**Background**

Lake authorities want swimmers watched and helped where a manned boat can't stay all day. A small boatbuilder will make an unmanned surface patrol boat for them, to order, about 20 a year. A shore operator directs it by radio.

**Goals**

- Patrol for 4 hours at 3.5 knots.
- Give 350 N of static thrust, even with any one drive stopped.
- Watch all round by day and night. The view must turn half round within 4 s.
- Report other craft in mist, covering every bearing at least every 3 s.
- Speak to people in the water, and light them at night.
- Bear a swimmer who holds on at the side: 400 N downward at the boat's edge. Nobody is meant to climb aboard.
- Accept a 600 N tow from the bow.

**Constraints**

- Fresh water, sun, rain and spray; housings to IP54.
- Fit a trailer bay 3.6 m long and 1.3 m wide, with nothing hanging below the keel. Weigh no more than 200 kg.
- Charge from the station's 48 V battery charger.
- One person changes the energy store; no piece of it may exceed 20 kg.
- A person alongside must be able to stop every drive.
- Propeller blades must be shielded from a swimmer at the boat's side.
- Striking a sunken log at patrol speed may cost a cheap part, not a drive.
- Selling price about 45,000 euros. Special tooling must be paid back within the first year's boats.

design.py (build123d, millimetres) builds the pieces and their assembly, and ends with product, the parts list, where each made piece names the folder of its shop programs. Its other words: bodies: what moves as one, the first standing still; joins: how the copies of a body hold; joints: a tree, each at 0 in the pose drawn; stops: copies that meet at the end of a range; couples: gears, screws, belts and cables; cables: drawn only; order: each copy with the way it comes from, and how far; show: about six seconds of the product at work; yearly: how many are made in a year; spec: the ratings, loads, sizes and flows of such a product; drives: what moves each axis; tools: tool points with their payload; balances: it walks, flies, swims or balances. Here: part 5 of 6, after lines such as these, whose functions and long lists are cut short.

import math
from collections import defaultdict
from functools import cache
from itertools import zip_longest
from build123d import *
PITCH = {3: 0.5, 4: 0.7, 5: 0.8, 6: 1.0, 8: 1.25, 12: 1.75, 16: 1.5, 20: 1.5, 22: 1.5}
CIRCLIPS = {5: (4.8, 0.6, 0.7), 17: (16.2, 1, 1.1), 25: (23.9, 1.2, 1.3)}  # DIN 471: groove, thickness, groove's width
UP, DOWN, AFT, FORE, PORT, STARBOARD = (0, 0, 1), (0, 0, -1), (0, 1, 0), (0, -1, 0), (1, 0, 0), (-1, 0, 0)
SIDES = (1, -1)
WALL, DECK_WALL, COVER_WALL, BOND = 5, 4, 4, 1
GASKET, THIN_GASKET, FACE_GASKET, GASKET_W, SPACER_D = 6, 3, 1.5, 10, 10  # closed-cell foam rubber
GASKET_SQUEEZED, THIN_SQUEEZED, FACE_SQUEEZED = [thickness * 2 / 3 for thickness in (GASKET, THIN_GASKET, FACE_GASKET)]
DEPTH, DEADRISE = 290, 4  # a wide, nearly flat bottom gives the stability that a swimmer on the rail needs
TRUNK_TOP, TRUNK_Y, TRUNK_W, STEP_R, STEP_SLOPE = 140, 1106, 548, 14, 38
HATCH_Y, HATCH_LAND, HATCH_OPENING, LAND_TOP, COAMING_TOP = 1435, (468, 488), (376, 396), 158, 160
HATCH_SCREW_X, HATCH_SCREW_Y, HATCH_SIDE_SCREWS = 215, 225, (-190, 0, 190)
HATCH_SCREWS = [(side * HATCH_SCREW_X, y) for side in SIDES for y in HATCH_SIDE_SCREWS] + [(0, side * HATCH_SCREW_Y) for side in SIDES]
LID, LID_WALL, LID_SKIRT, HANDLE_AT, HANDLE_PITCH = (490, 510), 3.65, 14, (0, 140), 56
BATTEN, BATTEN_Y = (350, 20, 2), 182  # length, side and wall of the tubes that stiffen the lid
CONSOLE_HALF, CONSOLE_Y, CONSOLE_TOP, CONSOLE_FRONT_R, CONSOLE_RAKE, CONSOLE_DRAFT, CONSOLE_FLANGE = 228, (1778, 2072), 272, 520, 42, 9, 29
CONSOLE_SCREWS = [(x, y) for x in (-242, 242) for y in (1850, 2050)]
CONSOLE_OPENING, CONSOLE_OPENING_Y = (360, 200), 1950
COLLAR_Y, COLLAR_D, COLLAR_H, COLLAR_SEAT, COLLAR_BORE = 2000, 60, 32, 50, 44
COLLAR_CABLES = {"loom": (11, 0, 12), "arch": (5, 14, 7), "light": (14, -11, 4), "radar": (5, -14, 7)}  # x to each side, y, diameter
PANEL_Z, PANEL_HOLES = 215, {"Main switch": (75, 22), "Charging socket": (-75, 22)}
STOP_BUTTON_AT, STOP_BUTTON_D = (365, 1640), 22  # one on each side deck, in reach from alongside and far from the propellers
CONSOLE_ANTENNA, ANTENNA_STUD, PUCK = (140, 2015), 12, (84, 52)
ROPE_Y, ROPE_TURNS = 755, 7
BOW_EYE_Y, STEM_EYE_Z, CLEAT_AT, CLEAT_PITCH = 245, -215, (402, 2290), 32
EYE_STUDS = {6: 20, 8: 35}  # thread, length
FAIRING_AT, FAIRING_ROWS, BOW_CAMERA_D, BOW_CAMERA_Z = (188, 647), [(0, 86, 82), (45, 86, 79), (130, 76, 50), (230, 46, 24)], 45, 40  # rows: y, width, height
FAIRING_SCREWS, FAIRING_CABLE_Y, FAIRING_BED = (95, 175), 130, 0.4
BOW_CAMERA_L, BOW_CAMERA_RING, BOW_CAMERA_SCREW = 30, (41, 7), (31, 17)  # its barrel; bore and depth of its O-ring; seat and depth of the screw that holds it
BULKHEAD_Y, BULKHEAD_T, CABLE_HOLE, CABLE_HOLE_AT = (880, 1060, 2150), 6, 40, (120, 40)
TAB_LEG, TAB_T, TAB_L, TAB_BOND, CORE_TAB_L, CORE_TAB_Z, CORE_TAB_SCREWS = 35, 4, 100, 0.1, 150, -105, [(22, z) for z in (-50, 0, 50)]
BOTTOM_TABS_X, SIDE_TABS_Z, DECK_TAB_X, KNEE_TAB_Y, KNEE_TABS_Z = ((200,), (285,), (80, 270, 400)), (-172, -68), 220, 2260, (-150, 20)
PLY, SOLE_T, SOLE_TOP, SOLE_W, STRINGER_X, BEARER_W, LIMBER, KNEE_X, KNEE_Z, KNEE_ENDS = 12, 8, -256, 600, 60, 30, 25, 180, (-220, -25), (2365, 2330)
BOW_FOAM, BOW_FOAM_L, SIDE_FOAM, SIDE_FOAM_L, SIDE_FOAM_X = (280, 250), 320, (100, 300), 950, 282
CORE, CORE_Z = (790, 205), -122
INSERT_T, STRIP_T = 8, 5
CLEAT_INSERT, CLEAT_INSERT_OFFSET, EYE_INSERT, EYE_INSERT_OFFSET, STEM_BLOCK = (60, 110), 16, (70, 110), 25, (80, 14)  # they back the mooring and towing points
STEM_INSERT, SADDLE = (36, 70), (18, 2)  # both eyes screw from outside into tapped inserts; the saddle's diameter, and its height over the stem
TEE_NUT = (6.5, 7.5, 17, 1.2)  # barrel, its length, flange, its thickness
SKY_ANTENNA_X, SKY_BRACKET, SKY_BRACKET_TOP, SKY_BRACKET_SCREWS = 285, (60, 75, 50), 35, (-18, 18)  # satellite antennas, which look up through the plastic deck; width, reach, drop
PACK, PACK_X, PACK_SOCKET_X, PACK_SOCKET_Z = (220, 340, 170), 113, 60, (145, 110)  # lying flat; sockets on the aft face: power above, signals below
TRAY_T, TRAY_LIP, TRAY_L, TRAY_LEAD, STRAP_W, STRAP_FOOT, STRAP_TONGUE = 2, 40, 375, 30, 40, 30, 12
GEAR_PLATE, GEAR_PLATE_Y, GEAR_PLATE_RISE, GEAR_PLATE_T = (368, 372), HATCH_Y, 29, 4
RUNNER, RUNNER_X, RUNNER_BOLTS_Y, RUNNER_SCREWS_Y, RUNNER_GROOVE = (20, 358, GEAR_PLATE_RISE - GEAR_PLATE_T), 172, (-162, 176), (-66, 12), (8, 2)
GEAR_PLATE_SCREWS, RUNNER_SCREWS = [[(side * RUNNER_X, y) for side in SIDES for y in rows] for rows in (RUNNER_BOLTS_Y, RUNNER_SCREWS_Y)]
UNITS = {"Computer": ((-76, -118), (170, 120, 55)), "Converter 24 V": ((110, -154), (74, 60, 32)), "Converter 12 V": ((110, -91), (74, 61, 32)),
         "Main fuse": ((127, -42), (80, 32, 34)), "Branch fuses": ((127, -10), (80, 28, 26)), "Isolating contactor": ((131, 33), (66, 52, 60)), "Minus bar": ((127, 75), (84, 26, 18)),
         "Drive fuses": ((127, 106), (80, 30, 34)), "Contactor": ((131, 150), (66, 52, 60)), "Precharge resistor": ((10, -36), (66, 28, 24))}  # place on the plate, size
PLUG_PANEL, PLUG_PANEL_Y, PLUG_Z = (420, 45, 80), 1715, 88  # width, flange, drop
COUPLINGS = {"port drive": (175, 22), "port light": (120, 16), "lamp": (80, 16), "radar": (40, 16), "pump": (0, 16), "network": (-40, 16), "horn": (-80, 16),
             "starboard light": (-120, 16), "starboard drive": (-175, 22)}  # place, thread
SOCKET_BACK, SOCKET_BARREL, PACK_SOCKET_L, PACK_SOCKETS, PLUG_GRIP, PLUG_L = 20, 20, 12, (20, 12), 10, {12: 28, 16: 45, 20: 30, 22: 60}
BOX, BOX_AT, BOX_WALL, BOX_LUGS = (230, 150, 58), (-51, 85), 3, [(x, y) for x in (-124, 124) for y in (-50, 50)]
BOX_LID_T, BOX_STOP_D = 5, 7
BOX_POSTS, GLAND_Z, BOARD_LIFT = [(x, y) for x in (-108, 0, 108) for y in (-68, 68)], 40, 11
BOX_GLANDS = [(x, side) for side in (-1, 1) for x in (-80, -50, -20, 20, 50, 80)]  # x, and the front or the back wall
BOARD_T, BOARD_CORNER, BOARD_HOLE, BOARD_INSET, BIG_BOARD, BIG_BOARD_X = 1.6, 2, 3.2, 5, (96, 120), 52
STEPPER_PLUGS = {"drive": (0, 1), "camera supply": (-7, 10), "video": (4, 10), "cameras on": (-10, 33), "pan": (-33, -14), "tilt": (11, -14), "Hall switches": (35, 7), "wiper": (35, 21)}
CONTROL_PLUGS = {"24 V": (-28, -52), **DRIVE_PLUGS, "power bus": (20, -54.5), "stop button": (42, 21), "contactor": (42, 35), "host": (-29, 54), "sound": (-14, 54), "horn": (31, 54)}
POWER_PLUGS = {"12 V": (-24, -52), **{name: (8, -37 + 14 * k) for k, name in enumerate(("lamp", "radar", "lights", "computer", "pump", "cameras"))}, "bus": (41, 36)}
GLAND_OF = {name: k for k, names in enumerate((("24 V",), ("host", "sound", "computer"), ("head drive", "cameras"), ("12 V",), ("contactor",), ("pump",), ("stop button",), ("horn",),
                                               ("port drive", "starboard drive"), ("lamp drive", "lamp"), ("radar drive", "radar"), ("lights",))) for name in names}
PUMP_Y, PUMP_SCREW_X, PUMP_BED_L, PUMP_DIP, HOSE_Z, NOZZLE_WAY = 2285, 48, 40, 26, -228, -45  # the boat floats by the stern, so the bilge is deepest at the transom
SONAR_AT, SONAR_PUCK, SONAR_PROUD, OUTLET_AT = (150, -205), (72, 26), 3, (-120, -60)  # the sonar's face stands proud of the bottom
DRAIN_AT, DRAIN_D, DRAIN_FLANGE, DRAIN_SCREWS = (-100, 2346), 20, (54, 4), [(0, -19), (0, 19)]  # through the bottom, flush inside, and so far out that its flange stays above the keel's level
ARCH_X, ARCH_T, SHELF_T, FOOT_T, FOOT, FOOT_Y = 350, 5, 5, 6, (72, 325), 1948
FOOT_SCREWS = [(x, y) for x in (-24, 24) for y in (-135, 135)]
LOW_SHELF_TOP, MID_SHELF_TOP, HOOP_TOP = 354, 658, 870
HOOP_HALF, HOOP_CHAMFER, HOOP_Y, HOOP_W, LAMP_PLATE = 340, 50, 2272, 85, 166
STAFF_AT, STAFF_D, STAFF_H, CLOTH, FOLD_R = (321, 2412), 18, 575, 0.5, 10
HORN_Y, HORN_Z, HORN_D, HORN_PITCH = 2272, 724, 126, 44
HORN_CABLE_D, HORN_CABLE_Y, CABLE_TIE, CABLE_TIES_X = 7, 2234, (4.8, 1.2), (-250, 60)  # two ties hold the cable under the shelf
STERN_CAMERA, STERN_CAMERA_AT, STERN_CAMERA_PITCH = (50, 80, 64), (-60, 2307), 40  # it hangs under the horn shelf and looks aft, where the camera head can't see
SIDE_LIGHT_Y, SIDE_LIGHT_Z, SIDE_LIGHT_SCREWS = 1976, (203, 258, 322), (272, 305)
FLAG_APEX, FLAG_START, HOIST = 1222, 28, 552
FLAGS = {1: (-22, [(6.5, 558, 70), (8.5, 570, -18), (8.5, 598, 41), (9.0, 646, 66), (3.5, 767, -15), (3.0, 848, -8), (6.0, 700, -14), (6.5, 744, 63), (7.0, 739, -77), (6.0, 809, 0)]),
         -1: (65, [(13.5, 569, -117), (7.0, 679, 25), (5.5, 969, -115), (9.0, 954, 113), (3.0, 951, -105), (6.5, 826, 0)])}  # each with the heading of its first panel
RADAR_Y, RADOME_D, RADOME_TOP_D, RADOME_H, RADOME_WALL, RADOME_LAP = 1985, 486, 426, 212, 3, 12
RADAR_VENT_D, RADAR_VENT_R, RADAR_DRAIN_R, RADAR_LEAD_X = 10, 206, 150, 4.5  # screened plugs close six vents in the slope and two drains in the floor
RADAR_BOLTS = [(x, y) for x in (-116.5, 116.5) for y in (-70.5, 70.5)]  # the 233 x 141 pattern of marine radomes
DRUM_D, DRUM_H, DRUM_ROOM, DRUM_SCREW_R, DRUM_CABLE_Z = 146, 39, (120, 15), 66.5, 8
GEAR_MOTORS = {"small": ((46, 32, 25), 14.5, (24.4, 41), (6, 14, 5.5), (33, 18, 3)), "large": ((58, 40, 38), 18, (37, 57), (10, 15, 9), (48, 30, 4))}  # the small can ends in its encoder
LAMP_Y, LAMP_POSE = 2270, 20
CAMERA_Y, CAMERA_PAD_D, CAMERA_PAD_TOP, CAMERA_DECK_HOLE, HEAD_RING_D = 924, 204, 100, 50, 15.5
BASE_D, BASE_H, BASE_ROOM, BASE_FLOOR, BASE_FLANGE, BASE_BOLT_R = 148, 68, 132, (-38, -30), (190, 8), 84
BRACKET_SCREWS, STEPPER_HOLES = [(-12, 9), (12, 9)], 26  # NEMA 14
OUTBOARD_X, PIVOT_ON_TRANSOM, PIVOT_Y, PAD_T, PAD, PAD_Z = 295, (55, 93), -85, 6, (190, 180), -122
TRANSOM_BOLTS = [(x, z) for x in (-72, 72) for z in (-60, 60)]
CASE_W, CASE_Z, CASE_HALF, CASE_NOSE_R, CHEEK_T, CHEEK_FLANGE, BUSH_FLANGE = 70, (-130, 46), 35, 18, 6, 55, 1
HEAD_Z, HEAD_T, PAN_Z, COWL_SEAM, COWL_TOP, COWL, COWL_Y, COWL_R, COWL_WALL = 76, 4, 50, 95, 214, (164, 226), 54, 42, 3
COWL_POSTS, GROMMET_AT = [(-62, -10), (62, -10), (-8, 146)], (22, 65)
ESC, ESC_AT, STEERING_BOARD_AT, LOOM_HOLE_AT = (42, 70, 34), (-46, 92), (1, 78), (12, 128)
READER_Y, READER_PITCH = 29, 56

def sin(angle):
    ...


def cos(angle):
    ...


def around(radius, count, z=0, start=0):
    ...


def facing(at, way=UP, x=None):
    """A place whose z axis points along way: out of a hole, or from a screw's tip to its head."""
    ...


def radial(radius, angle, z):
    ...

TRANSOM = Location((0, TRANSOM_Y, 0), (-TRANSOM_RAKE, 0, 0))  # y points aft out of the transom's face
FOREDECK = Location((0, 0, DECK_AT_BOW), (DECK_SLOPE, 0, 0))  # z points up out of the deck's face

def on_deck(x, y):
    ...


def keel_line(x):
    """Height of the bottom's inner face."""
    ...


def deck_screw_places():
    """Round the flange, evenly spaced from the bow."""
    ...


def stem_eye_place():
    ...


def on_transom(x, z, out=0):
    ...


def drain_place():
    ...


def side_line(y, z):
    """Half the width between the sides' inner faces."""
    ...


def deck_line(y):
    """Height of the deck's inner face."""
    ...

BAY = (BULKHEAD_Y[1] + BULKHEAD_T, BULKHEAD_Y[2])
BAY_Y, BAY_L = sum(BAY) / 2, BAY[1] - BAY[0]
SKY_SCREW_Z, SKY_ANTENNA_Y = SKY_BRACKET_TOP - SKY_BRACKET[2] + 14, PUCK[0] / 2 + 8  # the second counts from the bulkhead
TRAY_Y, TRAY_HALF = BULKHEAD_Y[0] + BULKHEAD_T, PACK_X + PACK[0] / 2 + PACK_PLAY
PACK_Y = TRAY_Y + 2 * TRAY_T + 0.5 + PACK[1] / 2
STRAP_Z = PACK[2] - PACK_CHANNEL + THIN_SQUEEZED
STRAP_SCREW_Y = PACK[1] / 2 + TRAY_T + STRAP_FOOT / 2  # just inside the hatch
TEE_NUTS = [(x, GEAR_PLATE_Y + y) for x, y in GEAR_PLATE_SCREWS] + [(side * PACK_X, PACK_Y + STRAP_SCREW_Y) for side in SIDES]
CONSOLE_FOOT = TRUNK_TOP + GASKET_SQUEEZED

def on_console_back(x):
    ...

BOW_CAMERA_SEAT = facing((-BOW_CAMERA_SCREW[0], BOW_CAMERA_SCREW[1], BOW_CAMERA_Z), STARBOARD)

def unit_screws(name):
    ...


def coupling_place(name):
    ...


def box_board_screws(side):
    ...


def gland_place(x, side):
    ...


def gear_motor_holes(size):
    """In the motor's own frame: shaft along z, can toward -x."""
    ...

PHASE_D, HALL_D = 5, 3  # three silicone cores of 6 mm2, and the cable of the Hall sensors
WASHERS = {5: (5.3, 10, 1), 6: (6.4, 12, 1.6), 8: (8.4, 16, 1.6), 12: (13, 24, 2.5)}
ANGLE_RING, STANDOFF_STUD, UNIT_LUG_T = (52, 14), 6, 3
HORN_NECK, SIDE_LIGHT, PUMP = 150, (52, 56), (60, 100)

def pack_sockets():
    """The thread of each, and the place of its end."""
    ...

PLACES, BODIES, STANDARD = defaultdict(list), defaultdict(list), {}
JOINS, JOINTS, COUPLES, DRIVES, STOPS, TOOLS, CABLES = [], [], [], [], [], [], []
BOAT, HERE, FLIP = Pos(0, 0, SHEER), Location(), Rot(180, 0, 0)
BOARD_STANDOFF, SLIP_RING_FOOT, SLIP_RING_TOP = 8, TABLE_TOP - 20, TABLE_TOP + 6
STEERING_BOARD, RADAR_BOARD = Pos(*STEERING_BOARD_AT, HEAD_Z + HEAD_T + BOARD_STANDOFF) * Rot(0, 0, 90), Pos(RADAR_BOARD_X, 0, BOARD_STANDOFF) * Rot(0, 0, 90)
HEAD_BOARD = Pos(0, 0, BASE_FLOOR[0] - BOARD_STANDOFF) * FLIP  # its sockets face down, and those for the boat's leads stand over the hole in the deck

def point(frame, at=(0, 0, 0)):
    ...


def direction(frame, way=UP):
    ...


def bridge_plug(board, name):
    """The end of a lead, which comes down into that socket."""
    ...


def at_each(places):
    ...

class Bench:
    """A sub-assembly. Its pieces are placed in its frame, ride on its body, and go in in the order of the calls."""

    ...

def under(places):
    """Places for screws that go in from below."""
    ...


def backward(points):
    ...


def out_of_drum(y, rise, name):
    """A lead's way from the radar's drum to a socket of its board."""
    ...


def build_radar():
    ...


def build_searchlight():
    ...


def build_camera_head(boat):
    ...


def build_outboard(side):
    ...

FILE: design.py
def build_arch():
    arch = Bench("arch", BOAT, "hull", 1000)
    shelf = arch.fit("Radar shelf", Pos(0, 0, LOW_SHELF_TOP - SHELF_T))
    sides = [arch.fit("Arch side", facing((side * (ARCH_X + ARCH_T / 2) - ARCH_T / 2, 0, 0), PORT, AFT), (side, 0, 0), weld=[shelf]) for side in SIDES]
    for side, leg in zip(SIDES, sides):
        arch.fit("Arch foot", Pos(side * (ARCH_X + ARCH_T / 2), FOOT_Y, TRUNK_TOP), DOWN, weld=[leg])
    upper = arch.fit("Horn shelf", Pos(0, 0, MID_SHELF_TOP - SHELF_T), weld=sides)
    arch.fit("Hoop", Pos(0, HOOP_Y, MID_SHELF_TOP), weld=[upper])
    radar, radar_base = build_radar()
    arch.take(radar, (0, -cos(45), sin(45)))
    arch.bolts(20, under([(x, RADAR_Y + y, LOW_SHELF_TOP - SHELF_T) for x, y in RADAR_BOLTS]))
    arch.fit("Radar grommet", Pos(0, RADAR_Y, LOW_SHELF_TOP - SHELF_T), DOWN, 30, press=[shelf])
    arch.fit("Lamp shoe", Pos(0, LAMP_Y, HOOP_TOP))
    lamp_base = build_searchlight()
    arch.take(lamp_base, UP)
    arch.fasten("Cap screw", 5, 45, under([(x, LAMP_Y + y, z) for x, y, z in around(DRUM_SCREW_R, 4, HOOP_TOP - SHELF_T, 45)]))
    arch.fit("Horn", Pos(0, HORN_Y, MID_SHELF_TOP), AFT)
    horn_screws = [(0, HORN_Y + k * HORN_PITCH / 2, MID_SHELF_TOP - SHELF_T) for k in SIDES]
    arch.fasten("Button screw", 5, 12, under(horn_screws))
    arch.fit("Stern camera", Pos(*STERN_CAMERA_AT, MID_SHELF_TOP - SHELF_T), DOWN, 200)
    arch.fasten("Button screw", 4, 12, [(STERN_CAMERA_AT[0], STERN_CAMERA_AT[1] + k * STERN_CAMERA_PITCH / 2, MID_SHELF_TOP) for k in SIDES])
    ties = [arch.place("Cable tie", Pos(x, 0, MID_SHELF_TOP - SHELF_T)) for x in CABLE_TIES_X]
    arch.steps.append({"put": ties, "in_place": "tied"})
    JOINS.extend([tie, upper, "tie"] for tie in ties)
    for side, hand in zip(SIDES, ("Port", "Starboard")):
        at = Pos(side * (ARCH_X + ARCH_T), SIDE_LIGHT_Y, 0) * Rot(0, 0, 90 - 90 * side)
        arch.unit([(f"{hand} light", at), (f"{hand} light lens", at)], (side, 0, 0))
        arch.fasten("Button screw", 4, 12, [facing((side * ARCH_X, SIDE_LIGHT_Y, z), (-side, 0, 0)) for z in SIDE_LIGHT_SCREWS])
    return arch, radar_base, lamp_base


def build_flag(boat, side):
    heading = FLAGS[side][0]
    colours = boat.aside("port flag" if side > 0 else "starboard flag", Pos(side * STAFF_AT[0], STAFF_AT[1], MID_SHELF_TOP) * Rot(0, 0, heading))
    staff = colours.fit("Flagstaff")
    sleeve = colours.fit("Flag sleeve", Pos(0, 0, 4) * Rot(0, 0, 180), glue=[staff])
    colours.fit("Port flag" if side > 0 else "Starboard flag", facing(((STAFF_D + 0.1) / 2 + CLOTH, 0, FLAG_APEX - MID_SHELF_TOP), FORE, DOWN), PORT, sew=[sleeve])
    boat.take(colours, UP)
    boat.bolts(25, under([(side * STAFF_AT[0], STAFF_AT[1], MID_SHELF_TOP - SHELF_T)]))


def build_control_box(shelf):
    box = shelf.aside("control box", Pos(*BOX_AT, GEAR_PLATE_RISE))
    box.fit("Control box")
    for gland in BOX_GLANDS:
        at = gland_place(*gland)
        box.fit("Cable gland", at)
        box.fit("Panel nut M16", at * Pos(0, 0, -BOX_WALL) * FLIP, travel=30)
    for side, name in ((-1, "Control board"), (1, "Power board")):
        box.fit(name, Pos(side * BIG_BOARD_X, 0, BOARD_LIFT))
        box.fasten("Tapping screw", 2.9, 9.5, [(x, y, BOARD_LIFT + BOARD_T) for x, y in box_board_screws(side)])
    box.fit("Control box gasket", Pos(0, 0, BOX[2]))
    box.fit("Control box lid", Pos(0, 0, BOX[2] + THIN_SQUEEZED))
    box.fasten("Tapping screw", 3.5, 16, [(x, y, BOX[2] + THIN_SQUEEZED + BOX_LID_T) for x, y in BOX_POSTS])
    shelf.take(box, UP)
    shelf.fasten("Button screw", 4, 8, [(BOX_AT[0] + x, BOX_AT[1] + y, GEAR_PLATE_RISE + BOX_WALL) for x, y in BOX_LUGS])
    return box


def fit_tab(boat, piece, at, along, out, *bonded):
    """Its corner lies at that point of a frame's edge. One leg runs along the frame, whose face looks toward out."""
    along, out = Vector(along).normalized(), Vector(out)
    return boat.fit(piece, facing(Vector(at) + along * TAB_BOND, along.cross(out), along), tuple((along + out).normalized()), 30, glue=bonded)


def tab_frames(boat, hull, frames, knees):
    """Gives the tabs that the deck is bonded to."""
    upper = []
    for side, knee in zip(SIDES, knees):
        for frame, y, places, piece in zip(frames, BULKHEAD_Y, BOTTOM_TABS_X, ("Bow tab", "Shoulder tab", "Frame tab")):
            back = y + BULKHEAD_T
            face, out = (back, AFT) if frame == frames[2] else (y, FORE)
            for x in places:
                fit_tab(boat, "Frame tab", (side * x, face, keel_line(x)), (-side * sin(DEADRISE), 0, cos(DEADRISE)), out, frame, hull)
            low, high = [Vector(side * side_line(back, z), back, z) for z in SIDE_TABS_Z]
            for at in (low, high):
                fit_tab(boat, piece, at, (high - low).cross(Vector(AFT)) * side, AFT, frame, hull)
            if out == FORE:
                upper.append(fit_tab(boat, "Deck tab", (side * DECK_TAB_X, y, deck_line(y)), DOWN, FORE, frame))
        inner, outer = [side * (KNEE_X - k * BULKHEAD_T / 2) for k in SIDES]
        fit_tab(boat, "Knee tab", (inner, KNEE_TAB_Y, keel_line(inner)), UP, (-side, 0, 0), knee, hull)
        for z in KNEE_TABS_Z:
            fit_tab(boat, "Frame tab", (outer, BULKHEAD_Y[2] + BULKHEAD_T, z), AFT, (side, 0, 0), knee, frames[2])
        upper.append(fit_tab(boat, "Frame tab", (inner, KNEE_TAB_Y, deck_line(KNEE_TAB_Y)), direction(FOREDECK, DOWN), (-side, 0, 0), knee))
    return upper

def fit_out_hull(boat):
    hull = boat.fit("Hull")
    layer = hull
    for k in (1, 2):  # bedded in elastic adhesive, and clamped by the outboards' bolts
        layer = boat.fit("Transom core", on_transom(0, CORE_Z, -WALL - k * PLY), (0, -0.5, 0.866), glue=[layer])
    core_tabs = []
    for side in SIDES:
        boat.fit("Transom insert", on_transom(side * OUTBOARD_X, PAD_Z, -WALL - 2 * PLY - INSERT_T), (0, -0.5, 0.866), glue=[layer])
        at = TRANSOM * facing((side * (KNEE_X - BULKHEAD_T / 2), -WALL - 2 * PLY, CORE_TAB_Z), (0, 0, side), (-side, 0, 0))
        core_tabs.append(boat.fit("Core tab", at, (0, -0.5, 0.866), glue=[layer]))
        boat.fasten("Tapping screw", 4.2, 25, [at * facing((x, TAB_T, z), AFT) for x, z in CORE_TAB_SCREWS])
    frames = [boat.fit(name, facing((0, y + BULKHEAD_T, 0), FORE, PORT), UP, glue=[hull]) for name, y in zip(("Bow bulkhead", "Battery bulkhead", "Stern bulkhead"), BULKHEAD_Y)]
    knees, stringers, beds = [], [], []
    for side, core_tab in zip(SIDES, core_tabs):
        handed = Rot(0, 0, 90 - 90 * side)
        knees.append(boat.fit("Transom knee", facing((side * KNEE_X - BULKHEAD_T / 2, 0, 0), PORT, AFT), UP, glue=[core_tab, frames[2]]))
        stringers.append(boat.fit("Stringer", Pos(side * STRINGER_X, BAY_Y, SOLE_TOP - SOLE_T) * handed, glue=[hull]))
        beds.append(boat.fit("Battery bed", Pos(side * PACK_X, (TRAY_Y + BULKHEAD_Y[1]) / 2, SOLE_TOP) * handed, glue=[hull, *frames[:2]]))
        boat.fit("Pump bed", Pos(side * PUMP_SCREW_X, PUMP_Y, SOLE_TOP) * handed, glue=[hull])
    deck_tabs = tab_frames(boat, hull, frames, knees)
    floor = boat.aside("sole")
    sole = floor.fit("Sole", Pos(0, BAY_Y, SOLE_TOP - SOLE_T), glue=stringers + frames[1:])
    for at in under([(x, y, SOLE_TOP - SOLE_T) for x, y in TEE_NUTS]):
        floor.fit("Tee nut", at, travel=30, press=[sole])
    boat.take(floor, UP)
    stem = stem_eye_place() * Pos(0, 0, -WALL - STEM_BLOCK[1])
    block = boat.fit("Stem block", stem, (0, 0.5, 0.866), glue=[hull])
    boat.fit("Stem insert", stem * Pos(0, 0, -INSERT_T), (0, 0.5, 0.866), glue=[block])
    boat.fit("Eye saddle", stem_eye_place(), glue=[hull])
    boat.fit("Towing eye", stem_eye_place() * Pos(0, 0, SADDLE[1]))
    boat.fit("Bow foam", Pos(0, BULKHEAD_Y[0] - BOW_FOAM_L / 2, keel_line(BOW_FOAM[0] / 2) + TAB_LEG + 5), glue=frames[:1])
    tray = boat.aside("tray")
    tray.fit("Battery tray", Pos(0, TRAY_Y, SOLE_TOP), glue=[*beds, sole])
    boat.take(tray, UP, first=(0, TRAY_L, 0))
    for side in SIDES:
        mast = boat.aside("port antenna" if side > 0 else "starboard antenna", Pos(side * SKY_ANTENNA_X, BAY[0], SKY_BRACKET_TOP))
        mast.fit("Antenna bracket")
        mast.fit("Puck antenna", Pos(0, SKY_ANTENNA_Y, 0))
        mast.fit("Panel nut M12", Pos(0, SKY_ANTENNA_Y, -TRAY_T) * FLIP, travel=30)
        boat.take(mast, UP)
        through = lambda y, way: [facing((side * SKY_ANTENNA_X + x, y, SKY_SCREW_Z), way) for x in SKY_BRACKET_SCREWS]
        boat.fasten("Button screw", 5, 20, through(BAY[0] + TRAY_T, AFT), travel=120)
        boat.fasten("Washer", 5, 0, through(BULKHEAD_Y[1], FORE), travel=2 * TAB_LEG)
        boat.fasten("Lock nut", 5, 0, through(BULKHEAD_Y[1] - WASHERS[5][2], FORE), travel=2 * TAB_LEG)
        boat.fit("Side foam", Pos(side * SIDE_FOAM_X, BAY[1] - SIDE_FOAM_L / 2, SOLE_TOP), glue=[sole, frames[2]])
    boat.fit("Bilge pump", Pos(0, PUMP_Y, SOLE_TOP))
    boat.fasten("Tapping screw", 4.2, 16, [(k * PUMP_SCREW_X, PUMP_Y, SOLE_TOP + 4) for k in SIDES])
    for name, at, size, grip in (("Pump outlet", OUTLET_AT, 20, WALL), ("Sonar", SONAR_AT, 16, WALL + 2 * PLY)):
        boat.fit(name, on_transom(*at), glue=[hull])  # bedded in adhesive sealant
        boat.fit(f"Panel nut M{size}", on_transom(*at, -grip) * FLIP, travel=60)
    boat.fit("Drain plug", drain_place(), glue=[hull])
    through = lambda z: [drain_place() * Pos(x, y, z) for x, y in DRAIN_SCREWS]
    boat.fasten("Sunk screw", 5, 20, through(DRAIN_FLANGE[1]))
    boat.fasten("Washer", 5, 0, under(through(-WALL)))
    boat.fasten("Lock nut", 5, 0, under(through(-WALL - WASHERS[5][2])))
    return hull, deck_tabs


def stow_packs(boat):
    """Each goes down the hatch by its handles, then further to its side, then forward."""
    for side in SIDES:
        pack = boat.aside("port pack" if side > 0 else "starboard pack", Pos(side * PACK_X, PACK_Y, SOLE_TOP + TRAY_T))
        strap = pack.fit("Battery strap")
        pack.fit("Strap pad", Pos(0, 0, STRAP_Z - THIN_GASKET), DOWN, glue=[strap])
        pack.fit("Battery", way=DOWN)
        boat.take(pack, UP, first=(0, HATCH_Y - PACK_Y - (STRAP_FOOT - STRAP_TONGUE) / 2, 0), then=(-side * PACK_X / 2, 0, 0))
    boat.fasten("Button screw", 5, 16, [(side * PACK_X, PACK_Y + STRAP_SCREW_Y, SOLE_TOP + 2 * TRAY_T) for side in SIDES])


def stow_electrics(boat):
    """Every fuse and screw of the gear plate is reached straight down through the hatch."""
    shelf = boat.aside("gear plate", Pos(0, GEAR_PLATE_Y, SOLE_TOP))
    shelf.fit("Gear plate", Pos(0, 0, GEAR_PLATE_RISE - GEAR_PLATE_T))
    for side in SIDES:
        shelf.fit("Plate runner", Pos(side * RUNNER_X, 0, RUNNER[2] / 2), DOWN)
    shelf.fasten("Tapping screw", 4.2, 16, [(x, y, GEAR_PLATE_RISE) for x, y in RUNNER_SCREWS])
    for name, (at, size) in UNITS.items():
        shelf.fit(name, Pos(*at, GEAR_PLATE_RISE))
        shelf.fasten("Button screw", 4, 8, [(x, y, GEAR_PLATE_RISE + UNIT_LUG_T) for x, y in unit_screws(name)])
    box = build_control_box(shelf)
    boat.take(shelf, UP)
    boat.fasten("Cap screw", 5, 40, [(x, GEAR_PLATE_Y + y, SOLE_TOP + GEAR_PLATE_RISE) for x, y in GEAR_PLATE_SCREWS])
    for side in SIDES:
        for size, at in pack_sockets():
            boat.fit(f"Plug M{size}", Pos(side * PACK_X, PACK_Y, SOLE_TOP + TRAY_T) * at, travel=30)
    return box


def lay_gasket(boat, name, at, screws, deck):
    """The screws draw the cover down onto spacers, which set the squeeze."""
    boat.fit(name, at, travel=100, glue=[deck])
    for screw in screws:
        boat.fit("Spacer", at * Pos(screw), travel=30)


def build_deck(boat, tabs):
    top = boat.aside("deck")
    deck = top.fit("Deck", glue=tabs)
    panel = top.aside("plug panel")
    panel.fit("Plug panel", glue=[deck])
    for name, (x, size) in COUPLINGS.items():
        panel.fit(f"Socket M{size}", coupling_place(name), FORE, 60)
        panel.fit(f"Panel nut M{size}", coupling_place(name) * Pos(0, 0, TAB_T), travel=60)
    top.take(panel, DOWN)
    top.fit("Camera insert", Pos(0, CAMERA_Y, CAMERA_PAD_TOP - DECK_WALL - INSERT_T), DOWN, glue=[deck])
    for side in SIDES:
        top.fit("Arch insert", Pos(side * (ARCH_X + ARCH_T / 2), FOOT_Y, TRUNK_TOP - DECK_WALL - INSERT_T), DOWN, glue=[deck])
        top.fit("Hatch insert", Pos(side * HATCH_SCREW_X, HATCH_Y, LAND_TOP - DECK_WALL - STRIP_T), DOWN, glue=[deck])
        top.fit("Hatch end insert", Pos(0, HATCH_Y + side * HATCH_SCREW_Y, LAND_TOP - DECK_WALL - STRIP_T), DOWN, glue=[deck])
        top.fit("Console insert", Pos(side * CONSOLE_SCREWS[-1][0], sum(y for x, y in CONSOLE_SCREWS) / 4, TRUNK_TOP - DECK_WALL - STRIP_T), DOWN, glue=[deck])
        at = on_deck(side * FAIRING_AT[0], FAIRING_AT[1])
        top.fit("Deck grommet", at * Pos(0, FAIRING_CABLE_Y, -6), travel=30, press=[deck])
        top.fit("Camera fairing", at)
        top.fasten("Tapping screw", 4.2, 16, under([at * Pos(0, y, -DECK_WALL) for y in FAIRING_SCREWS]))
        at = on_deck(side * CLEAT_AT[0], CLEAT_AT[1])
        top.fit("Cleat", at)
        backing = at * Pos(0, 0, -DECK_WALL - STRIP_T)
        top.fit("Cleat insert", backing * Rot(0, 0, 90 - 90 * side) * Pos(-CLEAT_INSERT_OFFSET, 0, 0), direction(at, DOWN), glue=[deck])
        feet = under([backing * Pos(0, k * CLEAT_PITCH / 2, 0) for k in SIDES])
        top.fasten("Washer", 5, 0, feet)
        top.fasten("Cap screw", 5, 20, [foot * Pos(0, 0, WASHERS[5][2]) for foot in feet])
    at = on_deck(0, BOW_EYE_Y)
    top.fit("Eye insert", at * Pos(0, EYE_INSERT_OFFSET, -DECK_WALL - INSERT_T), direction(at, DOWN), glue=[deck])
    top.fit("Deck eye", at)
    for side in SIDES:
        at = on_deck(side * STOP_BUTTON_AT[0], STOP_BUTTON_AT[1])
        top.fit("Stop button", at)
        top.fit("Panel nut M22", at * Pos(0, 0, -DECK_WALL) * FLIP, travel=50)
    return top, deck


def fit_bow_camera(boat, side):
    """It goes in, and comes out, from outside the closed boat."""
    at = on_deck(side * FAIRING_AT[0], FAIRING_AT[1])
    eye = boat.aside("port bow camera" if side > 0 else "starboard bow camera", at * facing((0, 0, BOW_CAMERA_Z), FORE, PORT))
    eye.fit("Bow camera")
    eye.fit("Camera O-ring", Pos(0, 0, -BOW_CAMERA_RING[1]))
    boat.take(eye, direction(at, FORE))
    boat.fasten("Button screw", 3, 12, [at * BOW_CAMERA_SEAT], travel=40)


def build_console(boat):
    console = boat.aside("console")
    cover = console.fit("Console")
    collar = console.fit("Cable collar", Pos(0, COLLAR_Y, CONSOLE_TOP), glue=[cover])
    console.fit("Collar grommet", Pos(0, COLLAR_Y, CONSOLE_TOP + 6), press=[collar])
    console.fit("Puck antenna", Pos(*CONSOLE_ANTENNA, CONSOLE_TOP))
    console.fit("Panel nut M12", Pos(*CONSOLE_ANTENNA, CONSOLE_TOP - COVER_WALL) * FLIP, travel=30)
    for name, (x, diameter) in PANEL_HOLES.items():
        console.fit(name, on_console_back(x))
        console.fit("Panel nut M22", on_console_back(x) * Pos(0, 0, -COVER_WALL) * FLIP, travel=50)
    return console


def build_boat():
    boat = Bench("boat", BOAT, "hull", 1200)
    hull, tabs = fit_out_hull(boat)
    top, deck = build_deck(boat, tabs)
    boat.fit("Flange tape", glue=[hull, deck])
    boat.take(top, UP)
    boat.fasten("Sunk screw", 5, 20, [(x, y, BOND + DECK_WALL) for x, y in deck_screw_places()])
    boat.fasten("Washer", 5, 0, under([(x, y, -WALL) for x, y in deck_screw_places()]))
    boat.fasten("Lock nut", 5, 0, under([(x, y, -WALL - WASHERS[5][2]) for x, y in deck_screw_places()]))
    boat.fit("Rub rail", way=FORE, travel=2500, glue=[deck])
    for side in SIDES:
        fit_bow_camera(boat, side)
    lay_gasket(boat, "Console gasket", Pos(0, 0, TRUNK_TOP), CONSOLE_SCREWS, deck)
    boat.take(build_console(boat), UP)
    boat.fasten("Button screw", 5, 20, [(x, y, CONSOLE_FOOT + COVER_WALL) for x, y in CONSOLE_SCREWS])
    camera_foot = build_camera_head(boat)
    legs = []
    for side in SIDES:
        seat = on_transom(side * OUTBOARD_X, PAD_Z)
        boat.fit("Motor pad", seat)
        legs.append(build_outboard(side))
        boat.take(legs[-1], direction(seat))
        boat.bolts(55, [seat * Pos(x, z, PAD_T + CHEEK_T) for x, z in TRANSOM_BOLTS])
    arch, radar_base, lamp_base = build_arch()
    boat.take(arch, UP)
    boat.bolts(20, [(side * (ARCH_X + ARCH_T / 2) + x, FOOT_Y + y, TRUNK_TOP + FOOT_T) for side in SIDES for x, y in FOOT_SCREWS])
    for name, (x, size) in COUPLINGS.items():  # a hand reaches them from the hatch, under the panel
        boat.fit_round(f"Plug M{size}", coupling_place(name) * Pos(0, 0, SOCKET_BARREL), (0, 30, 0), (0, 0, -PLUG_PANEL[2]), (-x, HATCH_Y - PLUG_PANEL_Y, 0), (0, 0, boat.travel))
    stow_packs(boat)
    box = stow_electrics(boat)
    lay_gasket(boat, "Hatch gasket", Pos(0, HATCH_Y, LAND_TOP), HATCH_SCREWS, deck)
    lid = boat.aside("lid", Pos(0, HATCH_Y, LAND_TOP + GASKET_SQUEEZED))
    cover = lid.fit("Hatch lid")
    for k in SIDES:
        lid.fit("Lid batten", Pos(0, k * BATTEN_Y, -BATTEN[1] / 2), DOWN, glue=[cover])
    lid.fit("Lid handle", Pos(*HANDLE_AT, LID_WALL))
    lid.fasten("Button screw", 4, 10, under([(HANDLE_AT[0] + k * HANDLE_PITCH / 2, HANDLE_AT[1], 0) for k in SIDES]))
    boat.take(lid, UP)
    for x, y in HATCH_SCREWS:
        boat.fit("Thumb screw", Pos(x, HATCH_Y + y, LAND_TOP + GASKET_SQUEEZED + LID_WALL), travel=40)
    for side in SIDES:
        build_flag(boat, side)
    lay_cables(boat, box, camera_foot, radar_base, lamp_base, legs)
    return boat.steps


def lay_cables(boat, box, camera_foot, radar_base, lamp_base, legs):
    def top_of(name, dx, dy):
        (x, y), size = UNITS[name]
        return x + dx, GEAR_PLATE_Y + y + dy, SOLE_TOP + GEAR_PLATE_RISE + size[2]

    def out_of(name, dx=0, dy=0):
        return top_of(name, dx, dy), UP

    def into(name, dx=0, dy=0):
        return top_of(name, dx, dy), DOWN

    def link(diameter, start, end, finish="black rubber", rise=0):
        """An arch from one unit of the gear plate to another; beside a taller unit it first rises straight."""
        a, b = Vector(start[0]) + Vector(UP) * rise, Vector(end[0])
        level, riser = Vector(b.X - a.X, b.Y - a.Y), [(tuple(a), UP)] if rise else []
        boat.cable(diameter, start, *riser, (((a.X + b.X) / 2, (a.Y + b.Y) / 2, max(a.Z, b.Z) + min(60, 0.55 * level.length)), tuple(level.normalized())), end, finish=finish)

    def harness(diameter, way, *cores):
        """A sheath along the way. Each bundle of cores in it has its diameter, its points before the sheath and its points after it."""
        boat.cable(diameter, *way)
        for size, before, after in cores:
            boat.cable(size, *before, *way, *after)

    def plug(name):
        side, (x, y) = (-1, CONTROL_PLUGS[name]) if name in CONTROL_PLUGS else (1, POWER_PLUGS[name])
        return side * BIG_BOARD_X + x, y, BOARD_LIFT + BOARD_T

    def from_plug(name):
        """Up from a socket in the control box, and over the boards' parts to its gland."""
        (x, side), start = BOX_GLANDS[GLAND_OF[name]], plug(name)
        mouth = side * (BOX[1] / 2 - 9)
        return box, (start, UP), ((2 * start[0] + x) / 3, (2 * start[1] + mouth) / 3, GLAND_Z + min(8, abs(mouth - start[1]) / 4 - 12))

    def gland(name, aside=0):
        x, side = BOX_GLANDS[GLAND_OF[name]]
        return box, *[((x + aside, side * (BOX[1] / 2 + out), GLAND_Z), (0, side, 0)) for out in (-9, 27)], ((x + aside, side * (BOX[1] / 2 + 55), GLAND_Z + 28), UP), boat

    def from_box(name, aside=0):
        return *from_plug(name), *gland(name, aside)

    def bulkhead_hole(k, side, dx, dz, way):
        return (side * CABLE_HOLE_AT[0] + dx, BULKHEAD_Y[k] + BULKHEAD_T / 2, CABLE_HOLE_AT[1] + dz), way

    def to_panel(name, aside=0):
        """In a bight, which lets the gear plate slide aft, to the back of a socket."""
        x, back = COUPLINGS[name][0] + aside, PLUG_PANEL_Y - SOCKET_BACK
        return ((x, back + 95, -50), UP), ((x, back + 25, 4), FORE), ((x, back - 42, PLUG_Z - 42), UP), ((x, back, PLUG_Z), AFT)

    def from_coupling(name):
        x, size = COUPLINGS[name]
        return (x, PLUG_PANEL_Y + SOCKET_BARREL + PLUG_L[size] - PLUG_GRIP, PLUG_Z), AFT

    def collar(coupling, name, side=1):
        x, y, diameter = COLLAR_CABLES[name]
        return from_coupling(coupling), *[((side * x, COLLAR_Y + y, z), UP) for z in (COAMING_TOP + 30, CONSOLE_TOP + 20)]

    def service_loop(side, k):
        """Leads from the bow run aft on the side foam, clear of the packs' way, and double back to the gear plate."""
        x, z = side * (238 + 8 * k), SOLE_TOP + SIDE_FOAM[1] + 6
        return ((x, 1260, z), AFT), ((x, 1520, z), AFT), ((side * 200, 1575 + 8 * k, z), (-side, 0, -0.3)), ((side * (172 - 8 * k), 1490, -40), (0, -1, -0.4))

    def behind(at, depth):
        return tuple((at * Pos(0, 0, -depth)).position), tuple(direction(at, DOWN))

    def from_pack(side, k, row):
        return (side * PACK_X + k * PACK_SOCKET_X, PACK_Y + PACK[1] / 2 + PACK_SOCKET_L + PLUG_L[PACK_SOCKETS[row]] - PLUG_GRIP, SOLE_TOP + TRAY_T + PACK_SOCKET_Z[row]), AFT

    def from_panel(name, depth):
        x = PANEL_HOLES[name][0]
        return behind(on_console_back(x), depth), ((x, CONSOLE_OPENING_Y, COAMING_TOP), DOWN), (x, 1850, -20)

    def to_stepper_board(name):
        """Straight up from the hole in the deck."""
        return ((tuple(point(HEAD_BOARD, (*STEPPER_PLUGS[name], BOARD_T))), UP),)

    red = "red rubber"
    for side in SIDES:  # 48 V: the packs, in parallel
        for k, unit, colour in ((1, "Main fuse", red), (-1, "Minus bar", "black rubber")):
            start, end = from_pack(side, k, 0), into(unit, 8 * side - 18)
            boat.cable(9, start, ((start[0][0] + end[0][0]) / 2, (start[0][1] + 2 * end[0][1]) / 3 - 10, -92), end, finish=colour)
        boat.cable(4, from_pack(side, -1, 1), into("Computer", side * 72, -25))  # it reports voltage, current and temperature
        boat.cable(4, *from_panel("Main switch", 44), (side * 70 + 60, 1500, -70), *backward([from_pack(side, 1, 1)]))  # its contacts wake the packs
    link(9, out_of("Main fuse", 28), into("Isolating contactor", 20, -12), red)
    link(9, out_of("Isolating contactor", 20, 14), into("Contactor", 20, -12), red)
    link(5, out_of("Isolating contactor", 8, 14), into("Precharge resistor", 26), red)
    link(5, out_of("Precharge resistor", -26), into("Contactor", -10, 14), red)
    link(9, out_of("Contactor", -22, 14), into("Drive fuses", 28), red)
    link(5, out_of("Main fuse", 10), into("Branch fuses", -30), red)
    for name, dx in (("Converter 12 V", -12), ("Converter 24 V", 6)):
        link(5, out_of("Branch fuses", dx), into(name, dx + 12, 14), red)
        link(5, out_of("Minus bar", 33 + dx / 3), into(name, 30, 14), rise=35)
    boat.cable(4, *from_panel("Charging socket", 28), (90, 1560, -60), (148, 1440, -105), into("Branch fuses", 28), finish=red)
    boat.cable(4, *from_panel("Charging socket", 28), (50, 1600, -80), into("Minus bar", -38))
    boat.cable(7, *from_box("24 V"), (-60, 1335, -115), (30, 1295, -125), into("Converter 24 V", -24, -10))
    boat.cable(7, *from_box("12 V"), (25, 1365, -120), into("Converter 12 V", -24, -10))
    # The stop circuit, and the links in the box and to the computer
    x, y = STOP_BUTTON_AT
    boat.cable(4, *from_box("stop button"), (-150, y + 110, -110), (-205, y + 150, -50), (-200, y + 40, 20), *[((dx, y, 54), STARBOARD) for dx in (-225, 14 - x)], *backward([behind(on_deck(-x, y), 47)]))
    boat.cable(4, behind(on_deck(-x, y), 47), ((14 - x, y, 54), PORT), ((-240, y + 6, 54), PORT), *[((dx, y + 10, 120), PORT) for dx in (-190, 190)], ((240, y + 6, 54), PORT), ((x - 14, y, 54), PORT),
               *backward([behind(on_deck(x, y), 47)]))  # on to the port button, under the deck behind the hatch
    boat.cable(4, *from_box("contactor", -2), (40, 1450, -110), into("Contactor", -22, -14))  # each has its coil's pair and its mirror contact's
    boat.cable(4, *from_box("contactor", 2), (50, 1410, -115), into("Isolating contactor", -22, -14))
    boat.cable(2.5, box, (plug("power bus"), UP), (*[(a + b) / 2 for a, b in zip(plug("power bus")[:2], plug("bus"))], GLAND_Z + 10), (plug("bus"), DOWN))
    harness(7, (*gland("host"), (-101, 1362, -128), into("Computer", -25, 18)), *[(2.5, from_plug(name), ()) for name in ("host", "sound", "computer")])
    # Camera head: 24 V for its drives, the bus for them and for the zoom, 12 V for its cameras, and their two video lines
    to_head = lambda k: (*backward(service_loop(-1, 2 + k)), bulkhead_hole(1, -1, 6 - 10 * k, 0, FORE), (-100, 1000 - 8 * k, 25), (-45, 940 - 8 * k, 10), ((6 * k - 2, CAMERA_Y - 5, CAMERA_PAD_TOP - 45), UP),
                         camera_foot, ((6 * k - 2, -5, -BASE_H - 25), UP))
    harness(7, (*gland("head drive"), (-100, 1400, -95), *to_head(0)), (2.5, from_plug("head drive"), to_stepper_board("drive")), (2, from_plug("cameras"), to_stepper_board("camera supply")))
    boat.cable(4, out_of("Computer", -45, -35), *to_head(1), *to_stepper_board("video"))
    # Radar: 24 V and bus to its board, 12 V and network through its slip ring to the transceiver
    harness(7, (*gland("radar"), *to_panel("radar")), (3, from_plug("radar drive"), ()), (2, from_plug("radar"), ()))
    harness(7, (*collar("radar", "radar"), radar_base, *[((RADAR_LEAD_X, 0, z), UP) for z in (-INSERT_T - 10, -INSERT_T)]), (3, (), (((18, 0, 4), PORT), *out_of_drum(0, -2, "drive"))),
            (2, (), [((1.5, 4.4, z), UP) for z in (10, SLIP_RING_FOOT)]))
    boat.cable(7, out_of("Computer", 40, 30), (-30, 1480, -85), (-40, 1700, -105), *to_panel("network"))
    boat.cable(7, *collar("network", "radar", -1), radar_base, *[((-RADAR_LEAD_X, 0, z), UP) for z in (-INSERT_T - 10, -INSERT_T)], *[((-2.4, 0, z), UP) for z in (10, SLIP_RING_FOOT)])
    # Searchlight: 24 V and bus for its board, and the lamp's own switched pair, all to its slip ring
    harness(7, (*gland("lamp"), *to_panel("lamp")), *[(2.5, from_plug(name), ()) for name in ("lamp drive", "lamp")])
    harness(7, (*collar("lamp", "arch"), ((38, 2035, 336), (0.85, 0.5, 0)), (250, 2135, 336), (330, 2180, 362), (340, 2205, 450), (335, 2310, 595),
                ((270, 2372, 660), UP), (268, 2345, 750), (250, 2300, 825), (195, 2322, 846), (150, 2330, 880), (122, 2290, 903), lamp_base,
                *[((x, 0, DRUM_CABLE_Z), STARBOARD) for x in (DRUM_D / 2 + 4, DRUM_ROOM[0] / 2)], ((21, 0, -12), STARBOARD), *[((0, 0, z), UP) for z in (9, SLIP_RING_FOOT)]),
            (2.5, (), ()))
    boat.cable(HORN_CABLE_D, *from_box("horn"), *to_panel("horn"))
    boat.cable(4, out_of("Computer", 15, 35), (-60, 1480, -80), (-78, 1700, -100), *to_panel("horn", 6))  # for the stern camera, whose lead shares the horn's plug and sheath
    to_shelf = (*collar("horn", "arch", -1), ((-38, 2035, 336), (-0.85, 0.5, 0)), (-250, 2135, 336), (-330, 2180, 362), (-340, 2205, 450), (-335, 2238, 590),
                *[((x, HORN_CABLE_Y, MID_SHELF_TOP - SHELF_T - HORN_CABLE_D / 2), PORT) for x in CABLE_TIES_X])
    boat.cable(HORN_CABLE_D, *to_shelf, (105, 2290, 642), (60, 2372, 655), (10, 2392, 700), ((0, HORN_Y + HORN_NECK - 75, HORN_Z), FORE))
    boat.cable(3, *to_shelf, (78, 2243, 638), ((50, 2252, 628), STARBOARD), ((-30, 2250, 622), STARBOARD), ((STERN_CAMERA_AT[0], STERN_CAMERA_AT[1] - STERN_CAMERA[1] / 2, 622), AFT))
    for side, hand, leg in zip(SIDES, ("port", "starboard"), legs):
        boat.cable(4, *from_box("lights", 2 * side), *to_panel(f"{hand} light"))
        boat.cable(4, *collar(f"{hand} light", "light", side), ((side * 42, 1975, 334), (side, -0.2, 0)), (side * 250, 1960, 328),
                   *[((side * x, SIDE_LIGHT_Y, sum(SIDE_LIGHT_SCREWS) / 2), (side, 0, 0)) for x in (ARCH_X - 15, ARCH_X + ARCH_T)])
        # Outboard: 48 V plus and minus for its speed controller, 24 V and bus for its steering board
        x, stern, z = GROMMET_AT[0], COWL_Y + COWL[1] / 2, GROMMET_AT[1]
        loom = (boat, *collar(f"{hand} drive", "loom", side), ((side * 53, 2004, 334), (side, 0.1, 0)), (side * 200, 2040, 326), (side * 300, 2110, 270),
                (side * 365, 2165, 195), (side * 385, 2290, 152), ((side * 392, 2400, 152), AFT),
                leg, f"{hand} case", (side * 108, -45, 30), (side * 112, 80, 0), leg.body, (x + side * 72, stern + 45, 2), (x + side * 32, stern + 85, 35), ((x, stern + 35, z), FORE), ((x, stern - 12, z), FORE))
        hole = lambda dx, dy: ((LOOM_HOLE_AT[0] + dx, LOOM_HOLE_AT[1] + dy, HEAD_Z + 6), UP)
        boat.cable(4, *from_box(f"{hand} drive", 2 * side), *to_panel(f"{hand} drive"))
        for k, start in ((1, out_of("Drive fuses", side * 12 - 14)), (-1, out_of("Minus bar", side * 6 + 12))):
            boat.cable(PHASE_D, start, (start[0][0] - 15, 1600, -105), (side * 120, 1720, -105), *to_panel(f"{hand} drive", 5 * k))
        harness(COLLAR_CABLES["loom"][2], loom, (4, (), (hole(-2, 4), (2, 112, HEAD_Z + 44), (-10, 76, HEAD_Z + 48), bridge_plug(STEERING_BOARD, "drive"))),
                *[(PHASE_D, (), (hole(3, 2.5 * k), ((ESC_AT[0] + ESC[0] / 2, ESC_AT[1] + 26 + 3 * k, HEAD_Z + 30), STARBOARD))) for k in SIDES])
        leg.cable(3, f"{hand} case", ((0, READER_Y + 6, CASE_Z[0] - 5), AFT), (0, 62, -105), (4, 75, -40), leg.body, ((*LOOM_HOLE_AT, PAN_Z - 12), UP), ((*LOOM_HOLE_AT, PAN_Z + 6), UP),
                  hole(-4, -1), (10, 110, HEAD_Z + 34), bridge_plug(STEERING_BOARD, "sensors"))
        boat.cable(4, boat.aside("", on_deck(side * FAIRING_AT[0], FAIRING_AT[1])), ((0, 50, BOW_CAMERA_Z), AFT), (12, 84, 38), (12, 106, 31), ((0, FAIRING_CABLE_Y, 4), DOWN), ((0, FAIRING_CABLE_Y, -DECK_WALL - 3), DOWN),
                   boat, (side * 185, 790, 10), (side * 165, 830, 25), *[bulkhead_hole(k, side, side * 8, 10, AFT) for k in (0, 1)], *service_loop(side, 0), into("Computer", side * 20, -45))
        boat.cable(4, ((side * SKY_ANTENNA_X, BAY[0] + SKY_ANTENNA_Y, SKY_BRACKET_TOP - 14), DOWN), (side * 270, 1140, -10), (side * 250, 1178, 45), *service_loop(side, 1), into("Computer", side * 45, -20))
    boat.cable(4, ((*CONSOLE_ANTENNA, CONSOLE_TOP - 14), DOWN), (135, 1985, 130), (100, 1820, -30), (10, 1460, -65), into("Computer", 70, 30))
    boat.cable(5, behind(on_transom(*SONAR_AT), 40), (142, 2290, -130), (124, 2235, 0), bulkhead_hole(2, 1, 0, -6, FORE), (150, 1900, -30), (30, 1480, -55), into("Computer", 58, 10))
    boat.cable(5, *from_box("pump"), (40, 1470, -100), (10, 1700, -105), *to_panel("pump"))
    boat.cable(5, from_coupling("pump"), (-70, 1950, 30), bulkhead_hole(2, -1, 0, -6, AFT), (-60, 2240, -60), ((0, PUMP_Y, SOLE_TOP - PUMP_DIP + PUMP[1]), DOWN))
    nozzle, x = Pos(0, PUMP_Y, 0) * radial(PUMP[0] / 2 + 25, NOZZLE_WAY, HOSE_Z), OUTLET_AT[0]
    riser = point(nozzle, (0, 0, 62))[:2]
    boat.cable(19, (tuple(point(nozzle)), tuple(direction(nozzle))), *[((*riser, z), UP) for z in (HOSE_Z + 62, -50)], ((-10, riser[1], 30), STARBOARD), ((x, 2290, -35), (0, 1, -0.6)),
               *backward([behind(on_transom(*OUTLET_AT), 50)]), finish="white plastic")  # the pump's hose, in a loop above the sheer, drawn as a cable
    rope = boat.aside("", on_deck(0, ROPE_Y))
    turns = []
    for k in range(ROPE_TURNS):  # the bow line, in a hank before the camera
        lean, reach = 25 + 130 * k / (ROPE_TURNS - 1), 52 + 6 * (k % 3)
        across = Vector(0, cos(lean), sin(lean))
        for x, out, way in ((-reach, -1, STARBOARD), (-reach - 26, 0, across), (-reach, 1, PORT), (reach, 1, PORT), (reach + 26, 0, -across), (reach, -1, STARBOARD)):
            turns.append((tuple(Vector(x, 5 * k - 15, 26 * sin(lean) + 5) + across * 26 * out), tuple(way)))
    rope.cable(7, ((-7, BOW_EYE_Y - ROPE_Y, 14), PORT), ((8, BOW_EYE_Y - ROPE_Y, 14), PORT), ((40, BOW_EYE_Y - ROPE_Y + 45, 7), AFT), (40, -200, 5), ((20, -75, 6), AFT), *turns, finish="#b9b3a4 fabric")
    frapping = [((8 * k / 4 - 12, *at), way) for k, (at, way) in enumerate([((-44, 30), UP), ((0, 64), AFT), ((44, 30), DOWN), ((0, 4), FORE)] * 3)]
    rope.cable(7, *frapping, finish="#b9b3a4 fabric")  # three turns round the hank's waist


ORDER = build_boat()

def bought(name, material, finish, grams, threads=(), **more):
    return {"bought": name, "material": material, "finish": finish, "grams": grams, **({"threads": list(threads)} if threads else {}), **more}


def thread(size, at, depth, male=False):
    """From that place along its -z."""
    at = at_each([at])[0]
    return {"male": male, "d": size, "pitch": PITCH[size], "from": point(at), "to": point(at, (0, 0, -depth))}


def stud(size, length):
    return [thread(size, HERE, length, True)]


def gear_motor_pieces(piece, name, size, grams):
    screw = GEAR_MOTORS[size][4][2]
    return {piece: bought(name, "zinc alloy", "zinc alloy", grams[0], [thread(screw, at, screw + 3) for at in gear_motor_holes(size)]), f"{piece} shaft": bought(name, "steel", "steel", grams[1])}


ALUMINIUM, SHEET, STAINLESS, PRINTED = "aluminium 6061-T6", "aluminium 5052-H32", "stainless steel 316", "PA12"
WHITE, IVORY, BLACK, GLOSS, BLACK_ANODISED = "white plastic", "#e6e3d6 paint", "black paint", "#0c0c0e paint", "black anodised aluminium"

MADE = {
    ("ASA", "#14161c plastic"): ["Hull"],
    ("ASA", WHITE): ["Deck", "Hatch lid", "Console", "Radome"],
    ("ASA", "#8b8e91 plastic"): ["Radar pan"],
    ("ASA", "light grey plastic"): ["Bow bulkhead", "Battery bulkhead", "Stern bulkhead", "Stringer", "Battery bed", "Pump bed", "Sole", "Transom knee", "Plug panel",
                                    "Frame tab", "Bow tab", "Shoulder tab", "Deck tab", "Knee tab", "Core tab"],
    ("plywood", "plywood"): ["Transom core"],
    ("foam", "light grey foam"): ["Bow foam", "Side foam"],
    ("foam", "black foam"): ["Hatch gasket", "Console gasket", "Control box gasket", "Camera gasket", "Camera base gasket", "Pod gasket", "Lamp gasket", "Cowl gasket", "Strap pad"],  # closed-cell EPDM
    ("acetal (POM)", "black plastic"): ["Motor pad", "Drum", "Shear pin", "Plate runner"],
    ("ABS", WHITE): ["Cable collar", "Flagstaff"],
    ("acrylic", "clear"): ["Lamp window", "Control box lid"],
    ("fabric", "#d8201c fabric"): ["Port flag", "Starboard flag"],
    ("fabric", "white fabric"): ["Flag sleeve"],
    ("FR4", "green"): ["Control board", "Power board", "Stepper board", "Bridge board"],
    (PRINTED, "white paint"): ["Camera fairing"],
    (PRINTED, IVORY): ["Camera port shell", "Camera starboard shell", "Port pod", "Starboard pod"],
    (PRINTED, GLOSS): ["Motor pan", "Cowl"],
    (PRINTED, "black plastic"): ["Lamp shoe", "Lamp lower shell", "Lamp upper shell", "Lamp bezel", "Lamp cradle", "Tilt motor bracket", "Ring gear", "Antenna carrier", "Control box",
                                 "Port propeller", "Starboard propeller", "Stem block"],
    (SHEET, "aluminium"): ["Battery tray", "Battery strap", "Gear plate", "Antenna bracket"],
    (SHEET, BLACK): ["Arch side", "Arch foot", "Radar shelf", "Horn shelf", "Hoop", "Port cheek", "Starboard cheek", "Guard band", "Guard ring", "Skeg", "Guard fin"],
    (SHEET, IVORY): ["Port pod face", "Starboard pod face", "Port sunshield", "Starboard sunshield"],
    (ALUMINIUM, "aluminium"): ["Transom insert", "Arch insert", "Camera insert", "Hatch insert", "Console insert", "Cleat insert", "Eye insert", "Radar chassis", "Slewing table", "Camera spindle", "Camera turntable",
                               "Upright", "Tilt shaft", "Worm bracket", "Leg hub", "Head plate", "Rotor hub", "Lid batten", "Hatch end insert", "Stem insert"],
    (ALUMINIUM, IVORY): ["Camera base", "Pod hub"],
    (ALUMINIUM, BLACK_ANODISED): ["Swivel case", "Leg", "Pod nose", "Pod housing"],
    (STAINLESS, "stainless steel"): ["Tie bar", "Propeller shaft", "Lamp trim"],
    ("stainless steel 303", "stainless steel"): ["Worm"],
    ("stainless spring steel 301", "stainless steel"): ["Wiper arm"],
    ("brass C360", "brass"): ["Small pinion"],
    ("alloy steel 42CrMo4", "zinc steel"): ["Steering pinion", "Steering gear"],
    ("phosphor bronze", "bronze"): ["Worm wheel"],
}
MOTOR = "frameless torque motor 115 x 50, bore 72, 8.2 N m, 48 V 27 A 1200 rpm, Hall sensors"
STEPPER_NAME, SERVO_NAME, ANGLE_SENSOR = "NEMA 14 stepper motor, 35 x 34, shaft 5, 0.18 N m, 1 A", "waterproof sub-micro servo 23 x 12 x 24, 5 V 0.6 A, 0.2 N m", "sealed magnetic encoder, ring of bore 40 and reader, 5 V"
CONTACTS = {12: "4 ways of 4 A", 16: "8 ways of 5 A", 20: "one way of 100 A", 22: "2 ways of 60 A and 4 of 5 A"}
BOUGHT = {
    **{name: {"bought": size, "material": STAINLESS, "finish": "stainless steel"} for name, size in STANDARD.items()},
    **{f"Bearing {name} {part} ring": {"bought": f"BEARING {name} 2RS"} for name in ("6003", "6803", "6805") for part in ("inner", "outer")},
    **{f"Bearing F625 {part} ring": bought("flanged ball bearing F625 2RS, 5 x 16 x 5", "bearing steel 100Cr6", "steel", grams) for part, grams in (("inner", 1.4), ("outer", 4))},
    **{f"Circlip {size}": bought(f"circlip {size} x {thickness} for a shaft, DIN 471", "spring steel", "blackened steel", round(size ** 2 / 340, 1))
       for size, (groove, thickness, width) in CIRCLIPS.items()},
    **{f"Shaft seal {shaft}": bought(f"rotary shaft seal {shaft} x {outside} x 7, type A, nbr, stainless spring", "rubber NBR", "black rubber", grams) for shaft, outside, grams in ((15, 26, 5.5), (25, 40, 11), (28, 40, 10))},
    "Standoff M3x8": bought("brass standoff M3 x 8, male and female", "brass", "brass", 1.8, stud(3, STANDOFF_STUD) + [thread(3, (0, 0, BOARD_STANDOFF), 6)]),
    **{f"Socket M{size}": bought(f"sealed keyed panel connector M{size}, {CONTACTS[size]}", "PA6", "black plastic", grams, [thread(size, (0, 0, SOCKET_BARREL), SOCKET_BARREL, True)]) for size, grams in ((16, 14), (22, 32))},
    **{f"Plug M{size}": bought(f"sealed keyed cable connector M{size}, {CONTACTS[size]}", "PA6", "black plastic", grams, [thread(size, HERE, PLUG_GRIP)]) for size, grams in ((12, 8), (16, 18), (20, 24), (22, 45))},
    **{f"Panel nut M{size}": bought(f"panel nut M{size}", "brass", "nickel", size / 4, [thread(size, (0, 0, 4), 4)]) for size in (12, 16, 20, 22)},
    **gear_motor_pieces("Radar motor", "DC gear motor with worm and Hall encoder, 24 V 0.6 A, 100 rpm, 0.18 N m", "small", (156, 9)),
    **gear_motor_pieces("Lamp motor", "DC gear motor with worm and Hall encoder, 24 V 0.6 A, 10 rpm, 1 N m", "small", (156, 9)),
    **gear_motor_pieces("Steering motor", "DC gear motor with worm and 555 can, cross-drilled 10 mm shaft, 24 V 2.1 A, 16 rpm, 7 N m", "large", (520, 30)),
    "Stepper": bought(STEPPER_NAME, "steel", BLACK, 166, [thread(3, (a * STEPPER_HOLES / 2, b * STEPPER_HOLES / 2, 0), 4.5) for a in SIDES for b in SIDES]),
    "Stepper shaft": bought(STEPPER_NAME, "steel", "steel", 4),
    "Stator": bought(MOTOR, "laminated silicon steel", "copper", 1470),
    "Rotor": bought(MOTOR, "steel", "nickel", 683),
    "Pulley": bought("timing pulley GT2, 20 teeth, 6 mm belt, bore 5", ALUMINIUM, "aluminium", 6, [thread(3, radial(8, 0, 3.5), 5.5)]),
    "Belt": bought("timing belt round-tooth 2 mm, 6 wide, endless, 110 long, 55 teeth", "rubber", "black rubber", 0.8, flexible=True),
    "Tilt bush": bought("flanged plain bush 16 x 18 x 17, flange 24, plastic", "acetal (POM)", "dark grey plastic", 1.6),
    "Leg bush": bought("flanged plain bush 40 x 44 x 30, flange 52, plastic", "acetal (POM)", "dark grey plastic", 13),
    "Pod O-ring": {"bought": "ORING 110x2.5", "material": "rubber NBR"},
    "Pan O-ring": {"bought": "ORING 80x2.5", "material": "rubber NBR"},
    "Camera O-ring": {"bought": "ORING 41x2.5", "material": "rubber EPDM"},
    "Bearing shim": bought("shim ring 25 x 35 x 0.5, DIN 988", "spring steel", "steel", 1.8),
    "Magnet": {"bought": "MAGNET 3x2"},
    "Cable gland": {"bought": "GLAND M16"},
    **{f"Cable bush {hole}x{length}": bought(f"rubber grommet sleeve {hole} x {length}", "rubber EPDM", "black rubber", round(hole * length / 350, 1)) for hole, length in ((10, 5), (16, 34), (16, 4))},
    "Leg bung": bought("rubber sealing grommet for a 32 mm tube, three 5 mm cores and a 3 mm cable", "rubber EPDM", "black rubber", 7),
    "Duct seal": bought("rubber sealing grommet for a 16 mm hole, three 5 mm cores and a 3 mm cable", "rubber EPDM", "black rubber", 2),
    "Pan grommet": bought("rubber sealing grommet for a 6 mm hole and a 3 mm cable", "rubber EPDM", "black rubber", 0.2),
    "Deck grommet": bought("rubber sealing grommet for a 12 mm hole and a 4 mm cable", "rubber EPDM", "black rubber", 1),
    "Radar grommet": bought("rubber sealing grommet for a 25 mm hole and two 7 mm cables", "rubber EPDM", "black rubber", 4),
    "Radome tape": bought("closed-cell EPDM foam sealing tape 12 x 3, self-adhesive, 1.5 m", "foam", "black foam", 8),
    "Vent plug": bought("drain and vent for a 10 mm hole, with stainless mesh and splash baffle, IP55", "ABS", "black plastic", 0.4),
    "Rivet nut": bought("closed rivet nut M3, spacer head 2 mm", STAINLESS, "stainless steel", 1.7, [thread(3, HERE, 11)]),
    "Spacer": bought("plastic spacer 5.3 x 10 x 4", "PA6", "black plastic", 0.3),
    "Tee nut": bought("knurled tee nut for plastics M5 x 7.5", STAINLESS, "stainless steel", 3, [thread(5, (0, 0, TEE_NUT[3]), TEE_NUT[1] + TEE_NUT[3])]),
    "Collar grommet": bought("split grommet for eight cables, 44 mm", "rubber EPDM", "black rubber", 18),
    "Cable tie": bought("cable tie 4.8 x 300, UV-proof", "PA6", "black plastic", 2, flexible=True),
    "Loom sleeve": bought("cable sleeve for a 16 mm hole", "rubber EPDM", "black rubber", 3),
    "Angle ring": bought(ANGLE_SENSOR, "stainless steel 430", "steel", 90, [thread(5, radial(ANGLE_RING[0] / 2, 180, ANGLE_RING[1] / 2), 6)]),
    "Angle reader": bought(ANGLE_SENSOR, "PA6", "black plastic", 14),
    "Hall switch": bought("Hall switch 5 V, potted", "PA6", "black plastic", 2),
    "Index switch": bought("Hall switch 5 V, potted in a 6 mm barrel", "PA6", "black plastic", 1),
    "Slip ring": bought("capsule slip ring 12.4 mm, 18 ways of 2 A", "PA6", "black plastic", 9),
    "Head slip ring": bought("capsule slip ring 15.4 mm, 24 ways of 2 A", "PA6", "black plastic", 14),
    "Anode": bought("zinc nose anode 56 mm", "zinc", "zinc", 120),
    "Rub rail": bought("EPDM rubber fender profile 38 x 38 with end caps, 5.4 m", "rubber EPDM", "#77797b plastic", 4000),
    "Thumb screw": bought("flat thumb screw M5 x 20, head 24 with bonded seal", "stainless steel 303", "blackened steel", 17, stud(5, 20)),
    "Lid handle": bought("bow handle, 56 mm centres", "PA6", "black plastic", 16, [thread(4, at, 8) for at in under([(k * HANDLE_PITCH / 2, 0, 0) for k in SIDES])]),
    "Cleat": bought("horn cleat 100 mm", STAINLESS, "stainless steel", 90, [thread(5, at, 13) for at in under([(0, k * CLEAT_PITCH / 2, 0) for k in SIDES])]),
    "Deck eye": bought("marine eye bolt M6", STAINLESS, "stainless steel", 18, stud(6, EYE_STUDS[6])),
    "Flange tape": bought("butyl sealing tape 25 x 1, 5.9 m", "rubber", "grey rubber", 190),
    "Towing eye": bought("marine eye bolt M8", STAINLESS, "stainless steel", 40, stud(8, EYE_STUDS[8])),
